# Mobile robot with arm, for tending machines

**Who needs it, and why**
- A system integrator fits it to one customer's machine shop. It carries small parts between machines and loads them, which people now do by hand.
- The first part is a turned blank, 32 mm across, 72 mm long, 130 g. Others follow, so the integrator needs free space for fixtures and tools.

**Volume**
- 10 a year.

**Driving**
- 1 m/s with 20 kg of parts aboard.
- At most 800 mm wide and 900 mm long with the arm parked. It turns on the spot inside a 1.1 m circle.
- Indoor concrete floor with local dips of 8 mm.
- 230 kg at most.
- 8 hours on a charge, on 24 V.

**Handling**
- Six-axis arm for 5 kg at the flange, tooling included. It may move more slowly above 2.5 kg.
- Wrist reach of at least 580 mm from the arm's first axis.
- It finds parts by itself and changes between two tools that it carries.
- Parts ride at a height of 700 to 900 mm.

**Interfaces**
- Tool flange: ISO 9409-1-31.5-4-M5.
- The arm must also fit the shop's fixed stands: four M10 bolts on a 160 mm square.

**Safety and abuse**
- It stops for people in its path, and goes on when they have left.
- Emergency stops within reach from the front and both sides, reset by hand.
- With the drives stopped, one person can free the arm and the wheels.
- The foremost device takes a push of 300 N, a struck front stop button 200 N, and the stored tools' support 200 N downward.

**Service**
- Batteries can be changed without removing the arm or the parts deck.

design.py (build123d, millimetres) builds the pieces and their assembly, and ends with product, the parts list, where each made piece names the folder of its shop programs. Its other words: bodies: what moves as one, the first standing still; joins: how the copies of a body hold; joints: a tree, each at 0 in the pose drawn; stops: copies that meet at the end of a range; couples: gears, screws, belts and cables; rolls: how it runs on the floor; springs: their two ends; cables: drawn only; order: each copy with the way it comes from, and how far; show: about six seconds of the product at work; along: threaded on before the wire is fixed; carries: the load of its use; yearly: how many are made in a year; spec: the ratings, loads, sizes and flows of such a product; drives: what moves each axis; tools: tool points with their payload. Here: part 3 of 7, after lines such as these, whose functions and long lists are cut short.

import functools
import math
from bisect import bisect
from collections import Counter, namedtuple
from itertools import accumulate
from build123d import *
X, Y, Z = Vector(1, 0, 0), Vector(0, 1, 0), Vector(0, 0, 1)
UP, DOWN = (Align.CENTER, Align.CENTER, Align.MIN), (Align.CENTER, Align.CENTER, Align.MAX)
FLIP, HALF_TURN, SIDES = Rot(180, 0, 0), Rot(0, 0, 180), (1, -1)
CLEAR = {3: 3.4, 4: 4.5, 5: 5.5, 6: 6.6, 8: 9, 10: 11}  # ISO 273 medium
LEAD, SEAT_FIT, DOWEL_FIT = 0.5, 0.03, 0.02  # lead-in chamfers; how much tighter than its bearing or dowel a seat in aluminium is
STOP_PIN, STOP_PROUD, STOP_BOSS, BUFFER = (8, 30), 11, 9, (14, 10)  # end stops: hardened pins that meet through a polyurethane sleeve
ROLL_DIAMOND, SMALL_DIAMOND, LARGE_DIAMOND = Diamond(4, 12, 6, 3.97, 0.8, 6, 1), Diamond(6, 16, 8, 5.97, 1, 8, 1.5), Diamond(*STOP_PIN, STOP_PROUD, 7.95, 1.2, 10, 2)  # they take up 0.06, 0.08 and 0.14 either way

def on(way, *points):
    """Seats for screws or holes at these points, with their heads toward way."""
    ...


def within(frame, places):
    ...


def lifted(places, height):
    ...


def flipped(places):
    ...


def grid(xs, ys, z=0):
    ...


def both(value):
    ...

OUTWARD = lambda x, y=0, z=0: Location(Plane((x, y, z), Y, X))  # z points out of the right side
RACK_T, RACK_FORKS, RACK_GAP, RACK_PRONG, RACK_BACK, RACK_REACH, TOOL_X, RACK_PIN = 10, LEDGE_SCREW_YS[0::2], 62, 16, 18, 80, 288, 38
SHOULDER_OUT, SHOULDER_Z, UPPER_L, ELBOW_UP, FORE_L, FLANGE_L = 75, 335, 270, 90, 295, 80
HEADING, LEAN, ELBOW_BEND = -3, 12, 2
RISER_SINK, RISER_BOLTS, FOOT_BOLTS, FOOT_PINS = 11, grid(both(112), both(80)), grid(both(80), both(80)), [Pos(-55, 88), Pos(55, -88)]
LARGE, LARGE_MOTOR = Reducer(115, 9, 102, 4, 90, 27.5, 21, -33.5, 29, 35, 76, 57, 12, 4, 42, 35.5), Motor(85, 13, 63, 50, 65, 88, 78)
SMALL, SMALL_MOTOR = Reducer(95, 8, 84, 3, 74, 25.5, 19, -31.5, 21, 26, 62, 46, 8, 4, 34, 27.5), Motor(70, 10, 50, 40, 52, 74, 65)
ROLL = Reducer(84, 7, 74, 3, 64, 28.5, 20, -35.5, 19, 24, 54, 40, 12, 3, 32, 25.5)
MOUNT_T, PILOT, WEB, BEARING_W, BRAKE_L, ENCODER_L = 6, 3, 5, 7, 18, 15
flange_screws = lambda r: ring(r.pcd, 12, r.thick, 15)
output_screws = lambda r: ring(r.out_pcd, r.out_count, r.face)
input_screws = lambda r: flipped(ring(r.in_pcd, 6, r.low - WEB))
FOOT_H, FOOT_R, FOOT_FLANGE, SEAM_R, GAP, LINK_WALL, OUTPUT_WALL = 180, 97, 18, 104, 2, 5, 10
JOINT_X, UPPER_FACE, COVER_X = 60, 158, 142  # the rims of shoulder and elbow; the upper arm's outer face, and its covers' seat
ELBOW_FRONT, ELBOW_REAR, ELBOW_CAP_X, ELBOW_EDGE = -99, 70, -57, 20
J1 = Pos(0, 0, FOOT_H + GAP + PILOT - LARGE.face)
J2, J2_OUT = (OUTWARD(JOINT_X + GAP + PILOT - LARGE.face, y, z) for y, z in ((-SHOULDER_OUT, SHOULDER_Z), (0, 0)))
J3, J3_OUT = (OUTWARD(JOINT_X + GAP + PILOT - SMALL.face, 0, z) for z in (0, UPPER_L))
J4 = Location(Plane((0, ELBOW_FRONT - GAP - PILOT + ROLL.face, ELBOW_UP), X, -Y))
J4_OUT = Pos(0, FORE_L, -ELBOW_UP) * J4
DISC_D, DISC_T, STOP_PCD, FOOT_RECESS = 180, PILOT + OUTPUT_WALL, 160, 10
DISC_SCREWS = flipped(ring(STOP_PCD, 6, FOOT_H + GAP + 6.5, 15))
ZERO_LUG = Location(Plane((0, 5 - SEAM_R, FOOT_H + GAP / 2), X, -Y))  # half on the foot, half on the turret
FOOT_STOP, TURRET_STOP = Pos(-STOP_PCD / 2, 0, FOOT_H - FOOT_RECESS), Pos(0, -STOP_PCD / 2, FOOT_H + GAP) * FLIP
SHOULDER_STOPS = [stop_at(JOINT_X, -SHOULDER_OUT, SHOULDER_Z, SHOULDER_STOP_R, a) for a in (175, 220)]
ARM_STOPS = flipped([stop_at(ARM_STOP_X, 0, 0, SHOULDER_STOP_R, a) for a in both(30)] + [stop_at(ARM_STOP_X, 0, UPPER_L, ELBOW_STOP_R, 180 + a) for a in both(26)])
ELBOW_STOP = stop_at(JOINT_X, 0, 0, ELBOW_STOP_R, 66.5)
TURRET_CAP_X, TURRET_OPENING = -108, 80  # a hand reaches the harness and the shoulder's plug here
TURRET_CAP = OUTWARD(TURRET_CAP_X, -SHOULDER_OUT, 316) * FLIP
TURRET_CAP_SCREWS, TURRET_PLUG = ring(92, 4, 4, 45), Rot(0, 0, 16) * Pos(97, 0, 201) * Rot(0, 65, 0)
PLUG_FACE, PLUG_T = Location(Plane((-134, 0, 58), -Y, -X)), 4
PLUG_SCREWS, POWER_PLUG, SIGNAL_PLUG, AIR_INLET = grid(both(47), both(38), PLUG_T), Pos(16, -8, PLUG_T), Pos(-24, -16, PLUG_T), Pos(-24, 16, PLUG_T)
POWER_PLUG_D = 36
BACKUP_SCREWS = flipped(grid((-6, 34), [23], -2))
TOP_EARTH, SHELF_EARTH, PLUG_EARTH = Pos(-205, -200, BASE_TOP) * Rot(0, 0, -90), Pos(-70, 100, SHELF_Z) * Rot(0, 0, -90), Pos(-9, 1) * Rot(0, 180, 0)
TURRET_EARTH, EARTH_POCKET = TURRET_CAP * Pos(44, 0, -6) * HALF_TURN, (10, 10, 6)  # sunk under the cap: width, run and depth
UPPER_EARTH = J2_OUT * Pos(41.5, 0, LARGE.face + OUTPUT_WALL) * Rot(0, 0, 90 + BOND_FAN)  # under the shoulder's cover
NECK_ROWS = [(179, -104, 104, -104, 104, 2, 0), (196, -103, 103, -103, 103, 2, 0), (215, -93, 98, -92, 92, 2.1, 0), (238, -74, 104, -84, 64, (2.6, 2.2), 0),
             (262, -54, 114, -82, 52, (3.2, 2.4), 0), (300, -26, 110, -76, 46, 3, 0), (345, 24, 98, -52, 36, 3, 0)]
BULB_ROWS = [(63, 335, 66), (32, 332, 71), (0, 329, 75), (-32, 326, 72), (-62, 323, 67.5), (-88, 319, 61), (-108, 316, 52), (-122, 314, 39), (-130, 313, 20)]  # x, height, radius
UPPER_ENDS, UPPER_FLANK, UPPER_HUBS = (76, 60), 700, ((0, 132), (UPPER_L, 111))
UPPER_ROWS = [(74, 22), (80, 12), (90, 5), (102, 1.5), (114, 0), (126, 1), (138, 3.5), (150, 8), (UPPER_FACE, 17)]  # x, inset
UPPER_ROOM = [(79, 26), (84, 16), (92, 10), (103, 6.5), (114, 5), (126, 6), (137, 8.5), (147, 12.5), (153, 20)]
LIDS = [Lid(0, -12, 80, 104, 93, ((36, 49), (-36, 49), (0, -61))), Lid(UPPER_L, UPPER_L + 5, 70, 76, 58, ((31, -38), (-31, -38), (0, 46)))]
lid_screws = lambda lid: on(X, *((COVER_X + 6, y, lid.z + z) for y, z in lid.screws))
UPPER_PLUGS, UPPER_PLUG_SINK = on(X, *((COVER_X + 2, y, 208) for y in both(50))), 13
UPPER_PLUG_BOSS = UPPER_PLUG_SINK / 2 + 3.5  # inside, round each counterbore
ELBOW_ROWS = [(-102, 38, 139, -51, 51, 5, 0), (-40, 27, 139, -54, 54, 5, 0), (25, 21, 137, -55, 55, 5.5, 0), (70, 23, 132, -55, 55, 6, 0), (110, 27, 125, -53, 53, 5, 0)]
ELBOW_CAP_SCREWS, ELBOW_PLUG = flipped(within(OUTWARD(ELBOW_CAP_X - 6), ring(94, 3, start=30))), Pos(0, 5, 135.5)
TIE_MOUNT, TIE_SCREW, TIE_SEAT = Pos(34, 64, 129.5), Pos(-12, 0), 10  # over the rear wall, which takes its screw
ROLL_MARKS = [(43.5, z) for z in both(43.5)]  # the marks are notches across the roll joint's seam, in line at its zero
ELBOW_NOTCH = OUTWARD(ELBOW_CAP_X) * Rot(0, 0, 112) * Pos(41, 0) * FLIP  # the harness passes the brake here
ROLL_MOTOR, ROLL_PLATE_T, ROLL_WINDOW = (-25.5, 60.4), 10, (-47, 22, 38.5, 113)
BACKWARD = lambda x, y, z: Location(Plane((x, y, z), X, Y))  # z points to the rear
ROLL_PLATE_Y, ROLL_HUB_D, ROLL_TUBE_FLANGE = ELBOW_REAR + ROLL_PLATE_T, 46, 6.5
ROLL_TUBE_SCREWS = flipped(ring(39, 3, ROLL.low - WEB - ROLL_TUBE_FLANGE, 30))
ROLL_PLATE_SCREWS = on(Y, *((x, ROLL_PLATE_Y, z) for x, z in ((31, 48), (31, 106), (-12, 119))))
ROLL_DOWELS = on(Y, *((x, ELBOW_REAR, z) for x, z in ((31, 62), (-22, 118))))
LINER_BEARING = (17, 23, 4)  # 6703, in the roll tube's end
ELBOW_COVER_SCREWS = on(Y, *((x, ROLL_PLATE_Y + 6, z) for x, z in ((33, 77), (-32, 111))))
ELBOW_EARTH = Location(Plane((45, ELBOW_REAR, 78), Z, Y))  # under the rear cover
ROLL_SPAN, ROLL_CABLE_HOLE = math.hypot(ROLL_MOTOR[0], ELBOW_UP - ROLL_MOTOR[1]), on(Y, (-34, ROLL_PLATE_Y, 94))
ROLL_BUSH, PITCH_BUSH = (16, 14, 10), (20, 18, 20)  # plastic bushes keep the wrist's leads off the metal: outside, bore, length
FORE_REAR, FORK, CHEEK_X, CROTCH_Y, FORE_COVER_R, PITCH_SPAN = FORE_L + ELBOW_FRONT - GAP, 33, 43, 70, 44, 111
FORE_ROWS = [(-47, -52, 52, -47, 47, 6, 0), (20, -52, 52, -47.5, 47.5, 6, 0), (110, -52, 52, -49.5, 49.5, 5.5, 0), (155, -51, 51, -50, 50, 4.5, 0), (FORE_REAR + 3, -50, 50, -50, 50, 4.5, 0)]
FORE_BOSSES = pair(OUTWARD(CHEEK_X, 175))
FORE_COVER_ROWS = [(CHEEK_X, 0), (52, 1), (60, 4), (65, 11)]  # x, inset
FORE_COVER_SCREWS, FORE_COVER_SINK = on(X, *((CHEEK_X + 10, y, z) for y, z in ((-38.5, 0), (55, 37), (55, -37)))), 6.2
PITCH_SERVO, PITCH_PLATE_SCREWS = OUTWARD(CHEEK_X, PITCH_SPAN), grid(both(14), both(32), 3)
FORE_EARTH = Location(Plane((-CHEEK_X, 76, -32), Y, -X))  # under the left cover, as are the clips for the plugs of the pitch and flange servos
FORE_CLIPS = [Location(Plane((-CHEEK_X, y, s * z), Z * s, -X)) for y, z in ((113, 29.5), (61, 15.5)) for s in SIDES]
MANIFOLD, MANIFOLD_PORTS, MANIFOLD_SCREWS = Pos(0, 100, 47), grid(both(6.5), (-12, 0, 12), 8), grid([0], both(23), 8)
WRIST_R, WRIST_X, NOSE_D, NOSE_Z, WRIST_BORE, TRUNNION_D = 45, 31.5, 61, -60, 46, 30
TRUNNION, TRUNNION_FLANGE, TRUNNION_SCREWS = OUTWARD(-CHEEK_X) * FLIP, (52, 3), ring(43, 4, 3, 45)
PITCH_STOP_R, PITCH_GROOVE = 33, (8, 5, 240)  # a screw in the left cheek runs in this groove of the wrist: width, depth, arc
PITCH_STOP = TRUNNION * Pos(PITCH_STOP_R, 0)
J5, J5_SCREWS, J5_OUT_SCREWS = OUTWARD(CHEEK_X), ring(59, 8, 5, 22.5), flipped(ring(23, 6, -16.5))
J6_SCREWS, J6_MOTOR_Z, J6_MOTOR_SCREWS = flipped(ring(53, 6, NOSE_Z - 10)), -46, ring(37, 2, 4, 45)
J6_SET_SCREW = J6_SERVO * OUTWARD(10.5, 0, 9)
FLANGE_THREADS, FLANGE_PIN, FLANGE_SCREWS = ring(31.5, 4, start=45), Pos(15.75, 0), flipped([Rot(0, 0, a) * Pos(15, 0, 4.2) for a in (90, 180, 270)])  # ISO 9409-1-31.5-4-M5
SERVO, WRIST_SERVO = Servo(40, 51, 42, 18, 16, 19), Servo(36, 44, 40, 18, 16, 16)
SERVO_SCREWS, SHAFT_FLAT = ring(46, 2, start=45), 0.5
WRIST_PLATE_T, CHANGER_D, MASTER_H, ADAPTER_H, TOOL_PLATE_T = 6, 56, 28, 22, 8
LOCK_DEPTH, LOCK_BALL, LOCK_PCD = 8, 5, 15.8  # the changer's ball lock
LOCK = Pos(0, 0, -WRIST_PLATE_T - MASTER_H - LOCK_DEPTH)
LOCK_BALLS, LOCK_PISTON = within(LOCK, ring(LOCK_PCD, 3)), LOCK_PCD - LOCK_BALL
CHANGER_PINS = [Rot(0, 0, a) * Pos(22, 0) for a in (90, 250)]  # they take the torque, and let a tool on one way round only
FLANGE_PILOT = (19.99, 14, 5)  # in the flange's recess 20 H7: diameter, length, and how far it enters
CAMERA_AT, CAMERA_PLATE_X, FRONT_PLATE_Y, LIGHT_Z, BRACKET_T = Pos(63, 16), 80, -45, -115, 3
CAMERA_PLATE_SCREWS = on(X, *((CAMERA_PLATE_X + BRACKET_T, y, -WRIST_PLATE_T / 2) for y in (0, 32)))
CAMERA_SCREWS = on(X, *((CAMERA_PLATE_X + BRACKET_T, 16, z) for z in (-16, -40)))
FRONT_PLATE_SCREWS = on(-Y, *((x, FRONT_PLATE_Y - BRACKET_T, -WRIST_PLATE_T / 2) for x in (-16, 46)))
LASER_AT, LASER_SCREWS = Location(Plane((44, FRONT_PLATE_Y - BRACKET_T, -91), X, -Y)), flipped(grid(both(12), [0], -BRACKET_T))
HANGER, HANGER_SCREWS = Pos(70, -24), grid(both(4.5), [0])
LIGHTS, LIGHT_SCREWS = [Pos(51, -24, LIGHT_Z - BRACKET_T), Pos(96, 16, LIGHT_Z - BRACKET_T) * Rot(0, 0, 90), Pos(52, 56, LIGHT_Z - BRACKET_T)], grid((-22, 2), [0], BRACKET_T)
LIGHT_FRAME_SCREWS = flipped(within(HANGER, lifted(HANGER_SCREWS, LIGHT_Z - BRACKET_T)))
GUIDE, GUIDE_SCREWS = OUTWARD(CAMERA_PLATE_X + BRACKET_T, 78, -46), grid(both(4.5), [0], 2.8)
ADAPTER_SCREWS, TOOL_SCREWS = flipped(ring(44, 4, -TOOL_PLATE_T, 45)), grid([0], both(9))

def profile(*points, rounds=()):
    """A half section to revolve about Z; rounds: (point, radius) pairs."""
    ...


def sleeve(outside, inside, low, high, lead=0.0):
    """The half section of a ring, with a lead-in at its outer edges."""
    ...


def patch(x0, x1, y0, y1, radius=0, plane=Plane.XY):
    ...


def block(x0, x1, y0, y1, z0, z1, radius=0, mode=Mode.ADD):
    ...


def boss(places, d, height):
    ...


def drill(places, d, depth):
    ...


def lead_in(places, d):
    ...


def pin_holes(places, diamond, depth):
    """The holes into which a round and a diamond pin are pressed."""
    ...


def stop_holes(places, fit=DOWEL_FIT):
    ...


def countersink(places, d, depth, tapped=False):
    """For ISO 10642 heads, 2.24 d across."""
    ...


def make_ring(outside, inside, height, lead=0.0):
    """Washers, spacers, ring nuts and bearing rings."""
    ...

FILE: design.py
def make_flange_reducer_housing():
    r, end = NOSE_D / 2, 6 - FLANGE_L  # the flange's spigot stands 6 free
    with BuildPart() as housing:
        revolve(profile((11, J6_MOTOR_Z), (WRIST_BORE / 2 - 0.5, J6_MOTOR_Z), (WRIST_BORE / 2 - 0.02, J6_MOTOR_Z - 0.5), (WRIST_BORE / 2 - 0.02, NOSE_Z), (r, NOSE_Z), (r, end + 1), (r - 1, end),
                        (20.3, end), (20.3, -63), (11, -63)), Axis.Z)
        drill(J6_SCREWS, CLEAR[3], 10)
        drill(lifted(J6_SCREWS, 4), 6, 4)
        drill([Pos(0, -r, end) * FLIP], 2, 3)  # zero mark: the flange's pin hole stands square to it
        drill(lifted(J6_MOTOR_SCREWS, J6_MOTOR_Z - 4), 3, 8)
    return housing.part


def make_flange_reducer_output():
    with BuildPart() as output:
        revolve(profile((0, -63.2), (20.1, -63.2), (20.1, 8 - FLANGE_L), (6.99, 8 - FLANGE_L), (6.99, 6.5 - FLANGE_L), (6.5, 6 - FLANGE_L), (0, 6 - FLANGE_L)), Axis.Z)
        drill(lifted(within(Pos(0, 0, -FLANGE_L), FLANGE_SCREWS), -3.8), 4, 7)
    return output.part


def make_flange_wave_generator():
    with BuildPart() as cam:
        revolve(sleeve(21.6, 6, -63, J6_MOTOR_Z - 2.5), Axis.Z)
        drill(lifted([J6_SET_SCREW], 1), 3, 10)
    return cam.part


def make_tool_flange():
    with BuildPart() as flange:  # ISO 9409-1-31.5-4-M5: spigot 40 h8, recess 20 H7 x 6, pin hole 5 H7
        revolve(profile((10 + LEAD, 0), (19.99 - LEAD, 0), (19.99, LEAD), (19.99, 8), (7.01, 8), (7.01, 6), (10, 6), (10, LEAD)), Axis.Z)
        drill(flipped(FLANGE_THREADS), 5, 8)
        drill([FLANGE_PIN * FLIP], 5, 8)
        drill(FLANGE_SCREWS, CLEAR[4], 3.8)
        drill(lifted(FLANGE_SCREWS, 4.2), 7.5, 4.2)
    return flange.part


def make_waist_disc():
    r, low, top = DISC_D / 2 - 0.1, FOOT_H + GAP, FOOT_H + GAP + DISC_T
    pilot, bore = LARGE.output / 2 + 0.01, LARGE.bore / 2 - 0.95
    with BuildPart() as disc:
        revolve(profile((bore, low + PILOT), (pilot, low + PILOT), (pilot, low + LEAD), (pilot + LEAD, low), (r, low), (r, top - 1), (r - 1, top), (bore, top)), Axis.Z)
        drill(within(J1, lifted(output_screws(LARGE), OUTPUT_WALL)), CLEAR[4], OUTPUT_WALL)
        drill(DISC_SCREWS, CLEAR[6], DISC_T)
        drill(lifted(DISC_SCREWS, 6.5), 11, 6.5)
        stop_holes([TURRET_STOP])
    return disc.part


ROLL_TUBE_END = J4.position.Y - ROLL_PLATE_Y - 14.5


def make_roll_hub():
    socket, r, low, top = ROLL.input / 2 + 0.01, ROLL_HUB_D / 2 - 0.02, ROLL.low - WEB, ROLL.low + 3
    with BuildPart() as hub:  # the tube would hide the reducer's input screws
        revolve(profile((ROLL.bore / 2, low), (r - LEAD, low), (r, low + LEAD), (r, top), (socket + LEAD, top), (socket, top - LEAD), (socket, ROLL.low), (ROLL.bore / 2, ROLL.low)), Axis.Z)
        drill(input_screws(ROLL), CLEAR[3], WEB)
        drill(lifted(ROLL_TUBE_SCREWS, -ROLL_TUBE_FLANGE), 3, top - low)
    return hub.part


def make_roll_tube():
    socket, seat, race, shoulder = ROLL_HUB_D / 2, ROLL.low - WEB, LINER_BEARING[1] / 2 + 0.01, ROLL_TUBE_END + LINER_BEARING[2]
    with BuildPart() as shaft:
        revolve(profile((ROLL.bore / 2, shoulder), (race, shoulder), (race, ROLL_TUBE_END), (12.49 - 0.3, ROLL_TUBE_END), (12.49, ROLL_TUBE_END + 0.3), (12.49, seat - ROLL_TUBE_FLANGE), (25.5, seat - ROLL_TUBE_FLANGE), (25.5, seat + 2.5),
                        (socket + LEAD, seat + 2.5), (socket, seat + 2.5 - LEAD), (socket, seat), (16, seat), (16, seat - 3.5), (ROLL.bore / 2, seat - 3.5)), Axis.Z)
        drill(ROLL_TUBE_SCREWS, CLEAR[3], ROLL_TUBE_FLANGE)
    return shaft.part


ROLL_SERVO = BACKWARD(ROLL_MOTOR[0], ELBOW_REAR, ROLL_MOTOR[1])


def make_roll_guard():
    """Stands still round hub, screw heads and tube, from the reducer's back to the roll plate's bore."""
    face, bell, end = -ROLL.depth, ROLL.low - WEB - ROLL_TUBE_FLANGE - 4.5, J4.position.Y - ELBOW_REAR - 2.5
    corner, servo_end = SERVO.frame / 2 + 1, J4.position.Y - ELBOW_REAR + SERVO.stator + SERVO.brake + 1.5
    with BuildPart() as guard:
        revolve(profile((27, face), (31, face), (31, face - 2), (29, face - 2), (29, bell - 2), (16.3, bell - 2), (16.3, end + LEAD), (16.3 - LEAD, end), (14, end), (14, bell), (27, bell), rounds=[((29, bell - 2), 3)]), Axis.Z)
        block(-20, ROLL_MOTOR[0] + corner, -20, ROLL_MOTOR[1] - ELBOW_UP + corner, end, servo_end, mode=Mode.SUBTRACT)  # the servo's corner closes this slot
    return guard.part


def make_roll_plate():
    with BuildPart() as plate:
        extrude(patch(-46.5, 39, 39, 123.5, 14, Plane.XZ.offset(-ELBOW_REAR)), ROLL_PLATE_T, dir=Y)
        axis = [BACKWARD(0, ROLL_PLATE_Y, ELBOW_UP)]
        drill(axis, 37 - SEAT_FIT, BEARING_W)  # 6805 bearing
        lead_in(axis, 37)
        drill(axis, 33, ROLL_PLATE_T)
        drill([ROLL_SERVO * Pos(0, 0, ROLL_PLATE_T)], 31, ROLL_PLATE_T)  # the servo shifts 0.8 to tension the belt
        drill(within(ROLL_SERVO, lifted(SERVO_SCREWS, ROLL_PLATE_T)), 3.8, ROLL_PLATE_T)
        drill(ROLL_PLATE_SCREWS, CLEAR[4], ROLL_PLATE_T)
        drill(lifted(ELBOW_COVER_SCREWS, -6), 3, ROLL_PLATE_T)
        drill(ROLL_CABLE_HOLE, ROLL_BUSH[0], ROLL_PLATE_T)
        drill(flipped(ROLL_DOWELS), 4, ROLL_PLATE_T)
    return plate.part


def make_pitch_plate():
    with BuildPart() as plate:
        with BuildSketch():
            Circle(40.5)
            add(patch(-30, 30, -41, 41), mode=Mode.INTERSECT)
            Circle(15.1, mode=Mode.SUBTRACT)
            with Locations(*SERVO_SCREWS):
                Circle(CLEAR[3] / 2, mode=Mode.SUBTRACT)
            with Locations(*lifted(PITCH_PLATE_SCREWS, -3)):
                SlotCenterToCenter(2.4, CLEAR[3], mode=Mode.SUBTRACT)  # to tension the belt
        extrude(amount=3)
    return plate.part


def make_cable_bush(outside, bore, length):
    return make_ring(outside + 0.05, bore, length, 0.3)

def make_trunnion():
    r, bore, (flange, top), tip = TRUNNION_D / 2 - 0.01, PITCH_BUSH[0] / 2, TRUNNION_FLANGE, WRIST_X - CHEEK_X - BEARING_W
    with BuildPart() as trunnion:  # hollow for the flange motor's leads; it slips into its bearing, and finds the reducer's axis before it is screwed tight
        revolve(profile((bore, tip), (r - LEAD, tip), (r, tip + LEAD), (r, 0), (flange / 2, 0), (flange / 2, top), (bore + 2, top), (bore, top - 2)), Axis.Z)
        drill(TRUNNION_SCREWS, CLEAR[3], top)
    return trunnion.part


# Lofts

def section(x, y0, y1, z0, z1, n, mid, slope, side):
    """The outline across X at x: y0 to y1 wide at height mid, z0 to z1 high. n: 2 an ellipse, 3 full, 6 nearly square; (above, below) if they differ. Both halves lean in from mid by slope, the draft."""
    y, half, edges = (y0 + y1) / 2, (y1 - y0) / 2, []
    for high, power in zip((z1 - mid, z0 - mid), n if isinstance(n, tuple) else (n, n)):
        if abs(high) < 1e-6:
            edges.append(Edge.make_line((x, y1, mid), (x, y0, mid)))
            continue
        lean = min(slope * abs(high), 0.6 * half)
        turns = [k * math.pi / 400 for k in range(401)]
        rise = [abs(math.sin(t)) ** (2 / power) if 0 < k < 400 else 0 for k, t in enumerate(turns)]
        fine = [Vector(x, y + (half - lean * r) * math.copysign(abs(math.cos(t)) ** (2 / power), math.cos(t)), mid + high * r) for t, r in zip(turns, rise)]
        run = [0, *accumulate((b - a).length for a, b in zip(fine, fine[1:]))]
        spots = [(bisect(run, s := run[-1] * k / 12) - 1, s) for k in range(1, 12)]
        points = [fine[0], *(fine[i] + (fine[i + 1] - fine[i]) * ((s - run[i]) / (run[i + 1] - run[i])) for i, s in spots), fine[-1]]
        ways = [Vector(0, -lean, way * high).normalized() * (run[-1] / 12) for way in (1, -1)]
        edges.append(Edge.make_spline(points, ways, parameters=list(range(13)), scale=False))
    return Wire([edges[side < 0], Edge.make_line((x, y0, mid), (x, y1, mid))] if side else edges)


def rounded(s, depth, how):
    """Rows that close the end s over depth: a "dome", a barrel about "y" or "z" (which narrows at its tip, for draft), or "flat" with an edge of that radius."""
    x, y0, y1, z0, z1, n, mid = s
    y, out = (y0 + y1) / 2, []
    for f in (0.12, 0.2, 0.3, 0.4, 0.5, 0.6, 0.7, 0.8, 0.87, 0.93, 0.97, 0.99, 1):
        fy, fz = {"dome": (f, f), "y": (1, f), "z": (f, 1 - (1 - f) ** 4 * 1.3), "flat": (1, 1)}[how]
        edge = abs(depth) * (1 - f) * (how == "flat")
        out.append((x + depth * (1 - math.sqrt(1 - f * f)), y + (y0 - y) * fy + edge, y + (y1 - y) * fy - edge, mid + (z0 - mid) * fz + edge, mid + (z1 - mid) * fz - edge, n, mid))
    return out


def even(rows):
    """Rows at even steps, on curves that pass through the given ones and never overshoot them: a loft through uneven sections bulges."""
    flat = [(*r[:5], *(r[5] if isinstance(r[5], tuple) else (r[5], r[5])), r[6]) for r in rows]
    steps = [math.hypot(b[0] - a[0], max(abs(v - u) for u, v in zip(a[1:5], b[1:5]))) for a, b in zip(flat, flat[1:])]
    rates = [[(v - u) / h for u, v in zip(a, b)] for a, b, h in zip(flat, flat[1:], steps)]
    slopes = [rates[0], *([2 * p * q / (p + q) if p * q > 0 else 0 for p, q in zip(a, b)] for a, b in zip(rates, rates[1:])), rates[-1]]
    out, count = [], min(max(round(sum(steps) / 15), 20), 40)
    for i in range(count):
        s, k = i * sum(steps) / (count - 1), 0
        while k < len(steps) - 1 and s > steps[k]:
            s, k = s - steps[k], k + 1
        t, h = s / steps[k], steps[k]
        r = [(1 + 2 * t) * (1 - t) ** 2 * a + t * (1 - t) ** 2 * h * p + t * t * (3 - 2 * t) * b + t * t * (t - 1) * h * q for a, b, p, q in zip(flat[k], flat[k + 1], slopes[k], slopes[k + 1])]
        out.append((*r[:5], (r[5], r[6]), r[7]))
    return out


def laid(rows, wall, start, end, past):
    rows = [(*r[:5], r[5] if len(r) > 5 else 2.5, r[6] if len(r) > 6 else (r[3] + r[4]) / 2) for r in rows]
    if wall:
        slope = lambda k, i: (rows[min(k + 1, len(rows) - 1)][i] - rows[max(k - 1, 0)][i]) / (rows[min(k + 1, len(rows) - 1)][0] - rows[max(k - 1, 0)][0])
        rows = [(r[0], *(r[i] + wall * math.hypot(1, slope(k, i)) * (1 if i % 2 else -1) for i in range(1, 5)), *r[5:]) for k, r in enumerate(rows)]
    for way, how in ((1, start), (-1, end)):
        first, rest = (rows[0], rows[1:]) if way > 0 else (rows[-1], rows[-2::-1])
        first = (first[0] + way * (wall if how else -past * bool(wall)), *first[1:])
        rows = ((rounded(first, way * max(how[0] - wall, 1), how[1]) if how else [first]) + rest)[::way]
    return even(rows)


def body(rows, wall=0.0, start=None, end=None, side=0, past=1.0, draft=1.5, at=Plane.XY):
    """A smooth solid along X through rows (x, y0, y1, z0, z1, n, mid); n and mid may be left off; mid = z0 (a flat bottom) is for solid bodies with square or dome ends only.
    start, end: (depth, "dome", "y", "z" or "flat") closes that end inside the first or last x, round or with an edge radius, and the next row lies further in than depth; None cuts it square and leaves it open.
    With wall: the room inside, which runs past an open end. side: 1 or -1 gives only what lies above or below mid; a room then reaches 1 past it, so that a half shell is the one less the other. at: where X, Y and Z lie."""
    rows = [(*r[:6], r[6] - side * bool(wall)) for r in laid(rows, wall, start, end, past)]
    near = [(rows[max(k - 1, 0)], rows[min(k + 1, len(rows) - 1)]) for k in range(len(rows))]
    steep = [min(math.hypot(1, max(abs(b[1] - a[1]), abs(b[2] - a[2])) / (b[0] - a[0])), 4) for a, b in near]
    return Solid.make_loft([at * section(*r, math.tan(math.radians(draft)) * s, side) for r, s in zip(rows, steep)])


# Arm: links. Each has its outer body, and the room that its core leaves, which runs on into the core prints

def spun(place, *points, rounds=()):
    """A body of revolution about the z axis of place."""
    return place * Solid.revolve(profile(*points, rounds=rounds).face(), 360, Axis.Z)


def slab(x0, x1, y0, y1, z0, z1):
    return Solid.make_box(x1 - x0, y1 - y0, z1 - z0, Plane((x0, y0, z0)))


def reducer_seat(r, place, mount):
    """Recess, bore and threads for a reducer, with or without its motor housing."""
    rim, seat = place * Pos(0, 0, r.face - PILOT - GAP), place * Pos(0, 0, -mount)
    drill([rim], r.flange + 3, r.face - PILOT - GAP + mount)
    drill([seat], r.body + 4 * bool(mount), 16)
    lead_in([seat], r.body + 4 * bool(mount))
    drill(within(place, lifted(flange_screws(r), -r.thick - mount)), r.screw, 12.5 if mount else 11)


def output_seat(r, place, wall):
    """Pilot, screw holes and cable hole for a reducer's output."""
    face = [place * Pos(0, 0, r.face - PILOT) * FLIP]
    drill(face, r.output, PILOT)
    lead_in(face, r.output)
    drill(face, r.bore - 1.9, PILOT + wall + 4)
    drill(within(place, lifted(output_screws(r), wall + 4)), CLEAR[r.out_screw], wall + 4)


def stop_boss(place, stock, depth):
    return spun(place, (0, stock), (STOP_BOSS, stock), (STOP_BOSS + (stock + depth) / 50, -depth), (0, -depth))


def zero_lug():
    return spun(ZERO_LUG, (0, 0), (13, 0), (9, 10), (0, 10), rounds=[((9, 10), 2)])


@functools.cache
def foot_body():
    with BuildPart() as foot:
        with BuildSketch(Plane.XZ):
            with BuildLine():
                Polyline((SEAM_R, FOOT_H - 8), (SEAM_R, FOOT_H), (0, FOOT_H), (0, 0), (FOOT_R, 0), (FOOT_R, 125))
                TangentArc((FOOT_R, 125), (SEAM_R, FOOT_H - 8), tangent=(0, 1))
            make_face()
        revolve(axis=Axis.Z)
        with BuildSketch(mode=Mode.PRIVATE) as flange:
            Polygon((102, 0), (100, 100), (-100, 100), (-102, 0), (-100, -100), (100, -100), align=None)
            fillet([v for v in flange.vertices() if abs(v.Y) > 1], 14)
        with BuildSketch(Plane.YZ, mode=Mode.PRIVATE) as draft:
            Polygon((105, 0), (105, FOOT_FLANGE + 1.5), (0, FOOT_FLANGE + 3.5), (-105, FOOT_FLANGE + 1.5), (-105, 0), align=None)
        add(extrude(flange.sketch, 30, mode=Mode.PRIVATE) & extrude(draft.sketch, 110, both=True, mode=Mode.PRIVATE))
        with BuildSketch(Plane.YZ) as plugs:
            Polygon((58, 0), (58, 108), (0, 110), (-58, 108), (-58, 0), align=None)
            fillet([v for v in plugs.vertices() if abs(v.X) > 1 and v.Y > 1], 16)
        extrude(amount=PLUG_FACE.position.X)
        add(zero_lug() & slab(-20, 20, -120, 0, 0, FOOT_H))
    return foot.part


@functools.cache
def foot_room():
    seat = J1.position.Z - MOUNT_T
    barrel = spun(Location(), (0, -30), (88, -30), (88, 14), (FOOT_R - LINK_WALL, 22), (FOOT_R - LINK_WALL, 140), (94, 162), (64, 162), (60, seat - 15), (44, seat - 15), (44, seat + 3), (56, seat + 3),
                  (56, FOOT_H - 7), (90, FOOT_H - 7), (90, FOOT_H + 30), (0, FOOT_H + 30), rounds=[((94, 162), 5), ((64, 162), 4)])
    way = lambda w, h, r, start, length: Solid.extrude(patch(-w, w, -h, h, r, Plane(PLUG_FACE).offset(start)).face(), X * length)
    stop = slab(-FOOT_R, STOP_BOSS - STOP_PCD / 2, -STOP_BOSS, STOP_BOSS, 145, FOOT_H - FOOT_RECESS)
    return barrel.cut(stop).fuse(way(52, 44, 12, -12, 70), way(41, 32, 10, 30, 50))


def make_foot():
    with BuildPart() as foot:
        add(foot_body())
        add(foot_room(), mode=Mode.SUBTRACT)
        drill([Pos(0, 0, FOOT_H)], 186, FOOT_RECESS)
        reducer_seat(LARGE, J1, MOUNT_T)
        stop_holes([FOOT_STOP])
        drill([Rot(0, 0, HEADING) * Pos(s.position.X, s.position.Y, FOOT_H) for s in DISC_SCREWS], 11, 24)  # a driver reaches the turret's screws
        drill(lifted(FOOT_BOLTS, FOOT_FLANGE + 3), 17.5, 3)
        drill(lifted(FOOT_BOLTS, FOOT_FLANGE), CLEAR[10], FOOT_FLANGE)
        drill(flipped(FOOT_PINS), 6, 10)
        drill(within(PLUG_FACE, lifted(PLUG_SCREWS, -PLUG_T)), 4, 10)
    return foot.part


UPRIGHT, LENGTHWISE, LYING = Plane((0, 0, 0), Z, X), Plane((0, 0, 0), Y, X), Plane((0, 0, 0), Y, Z)  # a loft's way, and its pull


def bulb(rows):
    rows = even([(x, -r, r, z - r, z + r, 2, z) for x, z, r in rows])
    return Solid.make_loft([Wire.make_circle(r, Plane((x, -SHOULDER_OUT, z), Y, X)) for x, _, r, *_, z in rows])


@functools.cache
def turret_body():
    shoulder = bulb(BULB_ROWS).cut(slab(-140, TURRET_CAP_X - 3, -150, 0, 240, 400))
    facet = spun(TURRET_PLUG, (0, 0), (32, 0), (32, 10), (0, 10))
    return body(NECK_ROWS, draft=1, at=UPRIGHT).cut(facet).fuse(shoulder, zero_lug() & slab(-20, 20, -120, 0, FOOT_H, SHOULDER_Z), *(stop_boss(p, 2.5, 30) for p in SHOULDER_STOPS))


@functools.cache
def turret_room():
    seat, ledge = J2.position.X - MOUNT_T, FOOT_H + GAP + DISC_T
    shoulder = bulb([(seat - 15, 331, 67), *((x + max(-x - 70, 0) / 9, z, r - LINK_WALL) for x, z, r in BULB_ROWS[2:])])
    neck = body([(ledge + 16, -88, 92, -86, 86, 2.1, 0), *NECK_ROWS[3:]], LINK_WALL + 1, past=0, draft=1, at=UPRIGHT).cut(spun(J2, (0, -22), (62, -22), (62, 30), (0, 30)))
    prints = [spun(Location(), (0, 150), (87, 150), (87, ledge - 3), (68, ledge - 3), (68, ledge + 18), (0, ledge + 18)),
              spun(J2, (0, -28), (44, -28), (44, 3 - MOUNT_T), (56.5, 3 - MOUNT_T), (55, 45), (0, 45)),
              spun(TURRET_CAP, (0, -16), (TURRET_OPENING / 2 - 2, -16), (TURRET_OPENING / 2 - 3, 30), (0, 30))]
    flange = slab(-140, TURRET_CAP_X + 12, -150, 0, 240, 400)
    return shoulder.cut(flange).fuse(neck.cut(*(stop_boss(p, 0, 26) for p in SHOULDER_STOPS)), *prints)


def make_turret():
    ledge = FOOT_H + GAP + DISC_T
    with BuildPart() as turret:
        add(turret_body().cut(turret_room()))
        block(-120, 120, -120, 120, FOOT_H - 10, FOOT_H + GAP, mode=Mode.SUBTRACT)
        boss_face = [J2 * Pos(0, 0, LARGE.face - PILOT - GAP + 5)]
        drill(boss_face, 140, 5)
        reducer_seat(LARGE, J2, MOUNT_T)
        underside = [Pos(0, 0, FOOT_H + GAP) * FLIP]
        drill(underside, DISC_D, DISC_T)
        drill(lifted(DISC_SCREWS, -6.5), 6, 14)
        stop_holes([TURRET_STOP], fit=0)  # the stop pin also clocks the turret on its disc
        drill(lifted(SHOULDER_STOPS, 3), 2 * STOP_BOSS + 2, 3)
        stop_holes(SHOULDER_STOPS)
        drill(lifted([TURRET_CAP], 4), 112, 4)
        drill([TURRET_CAP], TURRET_OPENING, 12.5)
        drill(within(TURRET_CAP, lifted(TURRET_CAP_SCREWS, -4)), 3, 8.5)
        width, run, depth = EARTH_POCKET
        with BuildSketch(Plane(TURRET_EARTH)):
            SlotCenterPoint((run / 2, 0), (0, 0), width)
        extrude(amount=depth, mode=Mode.SUBTRACT)
        drill([TURRET_EARTH], 4, 7)
    return turret.part


def make_turret_cap():
    r = TURRET_OPENING / 2
    with BuildPart() as cap:
        revolve(profile((0, 22), (22, 21), (41, 13), (51.5, 2), (51.5, 0), (r, 0), (r, 9), (21, 18.5), (0, 19.5), rounds=[((22, 21), 30), ((41, 13), 25)]), Axis.Z)
        drill(TURRET_CAP_SCREWS, CLEAR[3], 4)
        drill(lifted(TURRET_CAP_SCREWS, 12), 6.5, 12)
    return cap.part


def upper_outline(x, inset):
    """Round ends about both joints, and hollow flanks that touch them."""
    (r1, r2), flank = UPPER_ENDS, UPPER_FLANK
    z = ((flank + r1) ** 2 - (flank + r2) ** 2 + UPPER_L ** 2) / (2 * UPPER_L)
    centre, top = Vector(x, math.sqrt((flank + r1) ** 2 - z * z), z), Vector(x, 0, UPPER_L)
    low, high = (end + (centre - end).normalized() * (r - inset) for end, r in ((Vector(x, 0, 0), r1), (top, r2)))
    waist, other, arc = centre + ((low + high) / 2 - centre).normalized() * (flank + inset), lambda p: Vector(p.X, -p.Y, p.Z), Edge.make_three_point_arc
    return Wire([arc(low, waist, high), arc(high, top + Z * (r2 - inset), other(high)), arc(other(high), other(waist), other(low)), arc(other(low), (x, 0, inset - r1), low)])


@functools.cache
def upper_skin():
    return Solid.make_loft([upper_outline(*row) for row in UPPER_ROWS])


@functools.cache
def upper_body():
    hubs = [spun(OUTWARD(0, 0, z), (0, JOINT_X + GAP), (d / 2, JOINT_X + GAP), (d / 2 + 1.5, 108), (0, 108)) for z, d in UPPER_HUBS]
    plugs = [spun(p, (0, -46), (2, -46), (9.2, -30), (8.5, 0), (0, 0)) for p in UPPER_PLUGS]
    return upper_skin().fuse(*hubs, *plugs, *(stop_boss(p, 1.5, 28) for p in ARM_STOPS))


def seam(lid, start, wider=0.0):
    return spun(OUTWARD(0, 0, lid.seam_z), (0, start), (lid.seam + wider, start), (lid.seam + wider, 170), (0, 170))


@functools.cache
def upper_room():
    floor = JOINT_X + GAP + PILOT + OUTPUT_WALL + 2
    room = Solid.make_loft([upper_outline(*row) for row in UPPER_ROOM]).cut(*(seam(lid, COVER_X - 10, 5) for lid in LIDS), *(stop_boss(p, 0, 25) for p in ARM_STOPS),
                                                                           *(spun(p, (0, -18), (UPPER_PLUG_BOSS, -18), (UPPER_PLUG_BOSS, 12), (0, 12)) for p in UPPER_PLUGS))
    return room.fuse(*(spun(OUTWARD(0, 0, lid.z), (0, floor), (lid.opening / 2 - 5, floor), (lid.opening / 2 - 1.5, COVER_X - 12), (lid.opening / 2 - 2.5, 185), (0, 185)) for lid in LIDS))


def make_upper_arm():
    with BuildPart() as arm:
        add(upper_body().cut(upper_room(), *(seam(lid, COVER_X) for lid in LIDS)))
        for r, place, lid in zip((LARGE, SMALL), (J2_OUT, J3_OUT), LIDS):
            output_seat(r, place, OUTPUT_WALL)
            drill([place * Pos(0, 0, r.face + OUTPUT_WALL + 3)], lid.floor, 3)
            drill([OUTWARD(COVER_X, 0, lid.z)], lid.opening, 14)
            drill(lifted(lid_screws(lid), -6), 3, 8.5)
        drill(lifted(UPPER_PLUGS, 22), UPPER_PLUG_SINK, 23)
        drill(lifted(UPPER_PLUGS, -1), 6, 13)
        drill(lifted(ARM_STOPS, 2), 2 * STOP_BOSS + 2, 2)
        stop_holes(ARM_STOPS)
        drill([UPPER_EARTH], 4, OUTPUT_WALL + PILOT)
    return arm.part


def upper_cover(lid):
    with BuildPart() as cover:
        add(upper_skin() & seam(lid, COVER_X, -0.4))
        add(spun(OUTWARD(0, 0, lid.z), (0, COVER_X), (lid.opening / 2, COVER_X), (lid.opening / 2, UPPER_FACE - 3), (0, UPPER_FACE - 3), rounds=[((lid.opening / 2, UPPER_FACE - 3), 6)]), mode=Mode.SUBTRACT)
        drill(lid_screws(lid), CLEAR[3], 6)
        drill(lifted(lid_screws(lid), 12), 6.5, 12)
    return cover.part


def make_shoulder_cover():
    return upper_cover(LIDS[0])


def make_elbow_cover():
    return upper_cover(LIDS[1])


@functools.cache
def elbow_skin(wall=0):
    return body(ELBOW_ROWS, wall, end=(ELBOW_EDGE, "flat"), at=LENGTHWISE)


@functools.cache
def elbow_body():
    barrel = spun(OUTWARD(0), (0, ELBOW_CAP_X - 3), (55, ELBOW_CAP_X - 3), (58, 0), (55.5, JOINT_X + 3), (0, JOINT_X + 3))
    rows = ((2.5, STOP_BOSS, STOP_BOSS), (-JOINT_X, STOP_BOSS + 1.3, STOP_BOSS + 1.3), (-JOINT_X - 24, 6, -11))  # along the stop pin, half width, and reach from the pin
    gusset = Solid.make_loft([patch(-w, w, -28, out, w - 0.5, Plane(ELBOW_STOP).offset(z)).wire() for z, w, out in rows], ruled=True)
    return (elbow_skin() & slab(-80, 80, -110, ELBOW_REAR + 3, 0, 160)).fuse(barrel, gusset)


def roll_window(inset, start, length):
    x0, x1, z0, z1 = ROLL_WINDOW
    return Solid.extrude(patch(x0 + inset, x1 - inset, z0 + inset, z1 - inset, 6.5, Plane.XZ.offset(-start)).face(), Y * length)


@functools.cache
def elbow_room():
    boss_x = J3.position.X - MOUNT_T - 15
    box = (elbow_skin(LINK_WALL) & slab(-80, 80, J4.position.Y + 14, ELBOW_REAR - 10, 0, 160)).cut(spun(OUTWARD(0), (0, boss_x), (52, boss_x), (52, 70), (0, 70)))
    barrel = spun(OUTWARD(0), (0, -90), (37.5, -90), (38, ELBOW_CAP_X + 9), (50, ELBOW_CAP_X + 9), (52.5, 0), (51, boss_x), (36, boss_x), (36, boss_x + 18), (46.5, boss_x + 18), (45.5, 90), (0, 90))
    nose = spun(J4, (0, -20), (29, -20), (29, 3), (40.5, 3), (40.5, 45), (0, 45))
    return box.fuse(barrel, nose, roll_window(2, ELBOW_REAR - 14, 45))


def make_elbow_housing():
    with BuildPart() as elbow:
        add(elbow_body().cut(elbow_room(), slab(-80, 80, -120, ELBOW_FRONT, 0, 160), slab(-80, 80, ELBOW_REAR, 90, 0, 160), slab(JOINT_X, 80, -75, 70, -70, 70), slab(-80, ELBOW_CAP_X, -70, 70, -70, 70), roll_window(0, ELBOW_REAR - 11, 12)))
        reducer_seat(SMALL, J3, MOUNT_T)
        reducer_seat(ROLL, J4, 0)
        drill([OUTWARD(ELBOW_CAP_X) * FLIP], 80, 10)
        drill([ELBOW_NOTCH], 20, 11)
        drill(lifted(ELBOW_CAP_SCREWS, -6), 3, 8)
        drill(lifted(ROLL_PLATE_SCREWS, -ROLL_PLATE_T), 4, 8.5)
        pin_holes(ROLL_DOWELS, ROLL_DIAMOND, 7)
        stop_holes([ELBOW_STOP])
        drill(on(-Y, *((x, ELBOW_FRONT, ELBOW_UP + z) for x, z in ROLL_MARKS)), 6, 4)
        with BuildSketch(Plane(TIE_MOUNT)):
            SlotCenterPoint((TIE_SCREW.position.X / 2, 0), (0, 0), TIE_SEAT)
        extrude(amount=6, mode=Mode.SUBTRACT)
        drill([TIE_MOUNT * TIE_SCREW], 4, 11)
        drill([ELBOW_EARTH], 4, 7)
        with BuildSketch(Plane(ELBOW_PLUG)):
            SlotOverall(46, 30, rotation=90)
        extrude(amount=8, mode=Mode.SUBTRACT)
    return elbow.part


def elbow_tail(wall=0):
    """The elbow's body behind its rear face, with the casting's draft all the way."""
    return Solid.make_loft([LENGTHWISE * section(*row, math.tan(math.radians(1.5)), 0) for row in laid(ELBOW_ROWS[-2:], wall, None, (ELBOW_EDGE, "flat"), 1)])


def make_elbow_rear_cover():
    with BuildPart() as cover:
        add(elbow_tail().cut(elbow_tail(2).cut(*(spun(s, (0, -6), (5, -6), (5, 30), (0, 30)) for s in ELBOW_COVER_SCREWS))))
        drill(ELBOW_COVER_SCREWS, CLEAR[3], 6)
        drill(lifted(ELBOW_COVER_SCREWS, 30), 6.5, 30)
    return cover.part


def make_elbow_cap():
    with BuildPart() as cap:
        revolve(profile((0, 25), (38, 23), (54, 17), (55, 0), (42, 0), (42, 17), (34, 20.5), (0, 22.5), rounds=[((54, 17), 12), ((38, 23), 40)]), Axis.Z)
        *screws, notch = within((OUTWARD(ELBOW_CAP_X) * FLIP).inverse(), [*ELBOW_CAP_SCREWS, ELBOW_NOTCH])
        drill([notch * FLIP], 20, 12)
        drill(screws, CLEAR[3], 6)
        drill(lifted(screws, 19), 6.5, 19)
    return cap.part


def make_elbow_badge():
    with BuildPart() as badge:
        with BuildSketch():
            SlotOverall(45.4, 29.4, rotation=90)
        extrude(amount=2.6)
        chamfer(badge.faces().sort_by(Axis.Z)[-1].edges(), 0.8)
    return badge.part


def make_tie_mount():
    with BuildPart() as mount:  # its tie grips the sleeve, in which the camera's cable and the lights' leads slide
        with BuildSketch():
            SlotCenterPoint((TIE_SCREW.position.X / 2, 0), (0, 0), TIE_SEAT - 0.5)
        extrude(amount=2)
        block(-3, 3, -3.5, 3.5, 2, 4.5)
        with Locations(Rot(0, 0, -35) * OUTWARD(-2, 0, 11)):
            add(make_ring(16, 13.5, 4))
        drill(lifted([TIE_SCREW], 2), CLEAR[4], 2)
    return mount.part


def cheek_cut(side, x, radius):
    return Solid.extrude(patch(-100, PITCH_SPAN + radius, -radius, radius, radius - 0.01, Plane.YZ.offset(side * x)).face(), X * side * 20).fuse(slab(*sorted((side * x, side * (x + 20))), -60, PITCH_SPAN, -60, 60))


@functools.cache
def fore_body():
    slot = [Solid.make_loft([patch(-FORK - w, FORK + w, -100, CROTCH_Y + w, 8, Plane.XY.offset(z)).wire() for z, w in ((0, 0), (side * 60, 1.2))]) for side in SIDES]
    return body(FORE_ROWS, start=(47, "y"), draft=1, at=LYING).cut(*slot)


def fore_bosses():
    return [spun(place, (0, 0), (19, 0), (17, 15), (0, 16), rounds=[((17, 15), 4)]) for place in FORE_BOSSES]


@functools.cache
def fore_room():
    floor = FORE_REAR - PILOT - 8
    room = Solid.extrude(patch(-34, 34, -42, 42, 14, Plane.XZ.offset(-CROTCH_Y - 8)).face(), Y * (floor - CROTCH_Y - 8))
    windows = Solid.extrude(patch(PITCH_SPAN - 26, PITCH_SPAN + 35, -25, 25, 11, Plane.YZ.offset(-75)).face(), X * 150)
    return room.fuse(windows, spun(BACKWARD(0, 0, 0), (0, CROTCH_Y - 25), (25, CROTCH_Y - 25), (25, CROTCH_Y + 12), (0, CROTCH_Y + 12)))


def make_forearm():
    with BuildPart() as fore:
        add(fore_body().fuse(*fore_bosses()).cut(fore_room(), slab(-60, 60, FORE_REAR, FORE_REAR + 9, -60, 60), *(cheek_cut(side, CHEEK_X, FORE_COVER_R + 1) for side in SIDES)))
        output_seat(ROLL, J4_OUT, 8)
        for place, d in ((J5, 52), (TRUNNION, TRUNNION_D + 1)):
            drill([place], d, 12)
            lead_in([place], d)
        drill(within(TRUNNION, lifted(TRUNNION_SCREWS, -TRUNNION_FLANGE[1])), 3, 12)
        drill([PITCH_STOP], 6, 12)
        drill([FORE_EARTH], 4, 7)
        drill(FORE_CLIPS, 3, 7)
        drill(on(Y, *((x, FORE_REAR, z) for x, z in ROLL_MARKS)), 6, 4)
        drill(within(J5, lifted(J5_SCREWS, -5)), 3, 8.5)
        drill(within(PITCH_SERVO, lifted(PITCH_PLATE_SCREWS, -3)), 3, 7.5)
        drill([turn * s for turn in (Location(), Rot(0, 180, 0)) for s in lifted(FORE_COVER_SCREWS, -10)], 3, 8)
        extrude(patch(-16, 16, -30, 30, 6, Plane(MANIFOLD)), 6, mode=Mode.SUBTRACT)
        extrude(patch(-10, 10, -17, 17, 6, Plane(MANIFOLD)), -7, mode=Mode.SUBTRACT)
        drill(within(MANIFOLD, lifted(MANIFOLD_SCREWS, -8)), 3, 7)
    return fore.part


def fore_cover_body(rows, wall=0):
    return Solid.make_loft([Plane.YZ.offset(x) * SlotCenterPoint((PITCH_SPAN / 2, 0), (0, 0), 2 * (FORE_COVER_R - inset - wall), mode=Mode.PRIVATE).wire() for x, inset in rows])


def make_forearm_cover():
    outside = fore_cover_body(FORE_COVER_ROWS)
    room = fore_cover_body([(CHEEK_X - 1, 0), (51, 0.8), (58.5, 3.4), (63, 10)], 2.4).cut(*(spun(s, (0, -12), (4.6, -12), (4.6, 14), (0, 14)) for s in FORE_COVER_SCREWS))
    with BuildPart() as cover:
        add(outside.cut(room))
        drill(FORE_COVER_SCREWS, CLEAR[3], 10)
        drill(lifted(FORE_COVER_SCREWS, 14), FORE_COVER_SINK, 14)
        x, y, _ = FORE_COVER_SCREWS[0].position
        block(x, x + 14, -FORE_COVER_R, y, -FORE_COVER_SINK / 2, FORE_COVER_SINK / 2, mode=Mode.SUBTRACT)  # the front screw's recess is open to the nose
    return cover.part


@functools.cache
def wrist_body():
    x = WRIST_X + 2.5
    barrel = spun(OUTWARD(0), (0, -x), (WRIST_R, -x), (WRIST_R, x), (0, x), rounds=[((WRIST_R, z), 6) for z in both(x)])
    return barrel.fuse(spun(Location(), (0, 0), (NOSE_D / 2, 0), (NOSE_D / 2, NOSE_Z - 3), (0, NOSE_Z - 3)))


WRIST_TOP, PITCH_SEAT = 30, 42 - SEAT_FIT


@functools.cache
def wrist_room():
    return spun(Location(), (0, NOSE_Z - 45), (20.5, NOSE_Z - 45), (20.5, WRIST_TOP - 2), (0, WRIST_TOP - 2)).fuse(spun(OUTWARD(0), (0, -60), (12.5, -60), (12.5, 0), (0, 0)))


def make_wrist():
    with BuildPart() as wrist:
        add(wrist_body() & slab(-WRIST_X, WRIST_X, -60, 60, NOSE_Z, 60))
        nose, far, near = [Pos(0, 0, NOSE_Z) * FLIP], [OUTWARD(-WRIST_X) * FLIP], [OUTWARD(WRIST_X)]
        drill(nose, WRIST_BORE, WRIST_TOP - NOSE_Z)
        for d, depth in ((PITCH_SEAT, BEARING_W), (36, WRIST_X), (TRUNNION_D, WRIST_X + CHEEK_X - 16.5)):  # a 6806 bearing; the way to the reducer's output screws
            drill(far, d, depth)
        drill(near, 44, 1.5)
        for place, d in ((nose, WRIST_BORE), (far, 42), (near, 44)):
            lead_in(place, d)
        width, depth, arc = PITCH_GROOVE
        ends = [OUTWARD(-WRIST_X) * Rot(0, 0, 90 - a) for a in both(arc / 2)]
        revolve(ends[0] * sleeve(2 * PITCH_STOP_R + width, 2 * PITCH_STOP_R - width, 0, depth), Axis.X, arc, mode=Mode.SUBTRACT)
        drill(flipped([end * Pos(PITCH_STOP_R, 0) for end in ends]), width, depth)
        drill(within(J5, J5_OUT_SCREWS), CLEAR[3], 4)
        drill(lifted(J6_SCREWS, -10), 3, 9)
    return wrist.part


def make_plug_plate():
    with BuildPart() as plate:
        block(-55, 55, -47, 47, 0, PLUG_T, 12)
        drill(PLUG_SCREWS, CLEAR[4], PLUG_T)
        for place, d in ((POWER_PLUG, POWER_PLUG_D + 0.3), (SIGNAL_PLUG, 16.3), (AIR_INLET, 12.3), (PLUG_EARTH, 4)):
            drill([place], d, PLUG_T)
        drill(lifted(BACKUP_SCREWS, -2), 3, PLUG_T)
    return plate.part


def make_connector(d, length):
    """A keyed round socket with its plug screwed in."""
    r = d / 2
    with BuildPart() as connector:
        revolve(profile((0, -14), (r, -14), (r, 0), (r + 4, 0), (r + 4, 4), (r + 1, 4), (r + 1, 10), (r + 4, 10), (r + 4, 0.5 * length), (r, 0.55 * length), (r - 2, length), (0, length)), Axis.Z)
    return connector.part


def make_bulkhead_union():
    with BuildPart() as union:  # M12 x 1; it takes a tube at each end
        revolve(profile((2, -13), (6, -13), (6, 0), (8, 0), (8, 4), (5, 4), (5, 15), (2, 15), (2, 3), (1.5, 3), (1.5, -1), (2, -1)), Axis.Z)
    return union.part


def make_backup_battery():
    with BuildPart() as pack:
        block(-11, 39, 17, 29, -2, 0, 2)
        block(-2, 30, 15, 31, -34, -2, 3)
        drill(BACKUP_SCREWS, CLEAR[3], 2)
    return pack.part


def make_valve_manifold():
    with BuildPart() as manifold:
        block(-15.7, 15.7, -29.7, 29.7, 0, 8, 6)
        block(-9.5, 9.5, -16.5, 16.5, -16, 0, 6)  # the valves
        drill(MANIFOLD_PORTS, 5, 6)
        drill(MANIFOLD_SCREWS, CLEAR[3], 8)
    return manifold.part


def make_push_fitting():
    with BuildPart() as fitting:
        revolve(profile((1.2, -4), (2.5, -4), (2.5, 0), (4.5, 0), (4.5, 11), (3, 11), (3, 13), (4.5, 13), (4.5, 15), (2, 15), (2, 3), (1.2, 3)), Axis.Z)
    return fitting.part


def make_blanking_plug():
    with BuildPart() as plug:
        revolve(profile((0, 3), (1.6, 3), (2, 3.5), (2, 17), (3, 17), (3, 21), (0, 21)), Axis.Z)
    return plug.part

# Tooling

def make_wrist_plate():
    with BuildPart() as plate:
        block(-28, CAMERA_PLATE_X, FRONT_PLATE_Y, 40, -WRIST_PLATE_T, 0, 3)
        drill(FLANGE_THREADS, CLEAR[5], WRIST_PLATE_T)
        drill([FLANGE_PIN], 5 - DOWEL_FIT, WRIST_PLATE_T)
        drill([Location()], FLANGE_PILOT[0] - DOWEL_FIT, WRIST_PLATE_T)
        drill(within(HANGER, HANGER_SCREWS), CLEAR[3], WRIST_PLATE_T)
        drill(lifted(CAMERA_PLATE_SCREWS + FRONT_PLATE_SCREWS, -BRACKET_T), 3, 9)
    return plate.part


def make_flange_pilot():
    d, length, proud = FLANGE_PILOT
    with BuildPart() as pilot:  # centres wrist plate and changer on the flange
        revolve(sleeve(d, 0, proud - length, proud, LEAD), Axis.Z)
    return pilot.part


def make_camera_plate():
    with BuildPart() as plate:
        with BuildSketch(Plane.YZ.offset(CAMERA_PLATE_X)):
            add(patch(-8, 40, -54, 2, 3))
            add(patch(-30, 88, -54, -38, 3))  # stand-off arm
        extrude(amount=BRACKET_T)
        drill(CAMERA_PLATE_SCREWS + CAMERA_SCREWS, CLEAR[3], BRACKET_T)
        drill(within(GUIDE, lifted(GUIDE_SCREWS, -2.8)), 3, BRACKET_T)
    return plate.part


def make_sensor_plate():
    with BuildPart() as plate:
        with BuildSketch(Plane.XZ.offset(-FRONT_PLATE_Y)):
            add(patch(-26, 60, -62, 2, 3))
            add(patch(26, 60, -104, -40, 3))
            add(patch(-14, 14, -50, -16, 4), mode=Mode.SUBTRACT)
        extrude(amount=BRACKET_T)
        drill(FRONT_PLATE_SCREWS + within(LASER_AT, LASER_SCREWS), CLEAR[3], BRACKET_T)
    return plate.part


def make_laser_sensor():
    with BuildPart() as sensor:
        block(-21, 21, -23, 23, 0, 22, 3)
        boss(on(Y, (8, 23, 11)), 11, 12)
        drill(lifted(LASER_SCREWS, -BRACKET_T), 3, 8)
    return sensor.part


def make_sensor_face():
    with BuildPart() as face:
        block(-16, 16, -16, 16, 22, 23, 2)
    return face.part


def make_camera():
    with BuildPart() as camera:
        block(-17, 17, -20, 20, -56, -WRIST_PLATE_T - 1, 2)
        drill(within(CAMERA_AT.inverse(), lifted(CAMERA_SCREWS, -BRACKET_T)), 3, 6)
        drill([Pos(0, 0, -56) * FLIP], 25.4, 5)  # C-mount, 1 inch x 32
    return camera.part


def make_lens():
    with BuildPart() as lens:
        revolve(profile((0, -52), (12.7, -52), (12.7, -56), (16, -56), (16, -59), (26, -59), (28, -61), (28, -84), (26.5, -85), (26.5, -88), (28, -89), (28, -108), (22, -108), (22, -111), (19, -111), (19, -107), (0, -107)), Axis.Z)
    return lens.part


def make_light_hanger():
    with BuildPart() as bar:
        block(-9, 9, -5, 5, LIGHT_Z, -WRIST_PLATE_T)
        drill(lifted(HANGER_SCREWS, -WRIST_PLATE_T) + flipped(lifted(HANGER_SCREWS, LIGHT_Z)), 3, 10)
    return bar.part


def make_light_frame():
    with BuildPart() as frame:
        block(22, 106, -34, 66, LIGHT_Z - BRACKET_T, LIGHT_Z, 5)
        drill([CAMERA_AT * Pos(0, 0, LIGHT_Z)], 48, BRACKET_T)
        drill([light * s for light in LIGHTS for s in LIGHT_SCREWS], CLEAR[3], BRACKET_T)
        countersink(LIGHT_FRAME_SCREWS, 3, BRACKET_T)
    return frame.part


def make_bar_light():
    with BuildPart() as light:
        with BuildSketch(Plane.YZ):
            Polygon((-10, 0), (10, 0), (10, -20), (2, -30), (-10, -30), align=None)
        extrude(amount=33, both=True)
        drill(lifted(LIGHT_SCREWS, -BRACKET_T), 3, 10)
    return light.part


def make_hose_guide():
    with BuildPart() as guide:  # a post to which the leads and the air tubes' sleeve are tied; the ties are left off
        with Locations((0, 0, 10)):
            with Locations(Pos(0, 22, 0) * Rot(90, 0, 0)):
                Cylinder(9.5, 124, align=UP)
                Cylinder(7, 124, align=UP, mode=Mode.SUBTRACT)
        block(-8.5, 8.5, -8, 8, 0, 2.8, 2)
        drill(lifted(GUIDE_SCREWS, 18), 6, 18)
        drill(GUIDE_SCREWS, CLEAR[3], 2.8)
    return guide.part


def make_changer_master():
    top = -WRIST_PLATE_T
    with BuildPart() as master:
        revolve(profile((0, top), (CHANGER_D / 2, top), (CHANGER_D / 2, top - MASTER_H), (9, top - MASTER_H), (9, top - MASTER_H - 12), (7, top - MASTER_H - 14), (0, top - MASTER_H - 14)), Axis.Z)
        drill(lifted(FLANGE_THREADS, top), CLEAR[5], MASTER_H)
        drill(flipped(lifted(FLANGE_THREADS, top - MASTER_H)), 9, MASTER_H - 12)
        drill([FLANGE_PIN * Pos(0, 0, top)], 5, 5)
        drill([Pos(0, 0, top)], 20.02, 4)
        add([spun(pin * Pos(0, 0, top - MASTER_H), (0, 0), (2.5, 0), (2.5, -5), (1.5, -7), (0, -7)) for pin in CHANGER_PINS])
        drill([LOCK * Pos(0, 0, 13.5)], LOCK_PISTON, 16.5)
        drill([ball * OUTWARD(2) for ball in LOCK_BALLS], LOCK_BALL + 0.04, LOCK_PCD / 2)
    return master.part


def make_changer_ball():
    with BuildPart() as ball:
        Sphere(LOCK_BALL / 2)
    return ball.part


def make_changer_adapter():
    with BuildPart() as adapter:
        revolve(sleeve(CHANGER_D, 0, 0, ADAPTER_H, 1), Axis.Z)
        drill([Pos(0, 0, ADAPTER_H)], 18.04, 15)
        drill(lifted(CHANGER_PINS, ADAPTER_H), 5.04, 8)
        with Locations((0, 0, ADAPTER_H - LOCK_DEPTH)):
            Torus(LOCK_PCD / 2, LOCK_BALL / 2 + 0.02, mode=Mode.SUBTRACT)
        drill(lifted(ADAPTER_SCREWS, -TOOL_PLATE_T), 4, 11)
    return adapter.part


def make_tool_plate():
    with BuildPart() as plate:
        block(-29, 29, -44, 44, -TOOL_PLATE_T, 0, 14)
        drill(ADAPTER_SCREWS, CLEAR[4], TOOL_PLATE_T)
        countersink(TOOL_SCREWS, 4, TOOL_PLATE_T)
        drill(grid([0], both(RACK_PIN)), 6.5, TOOL_PLATE_T)
    return plate.part
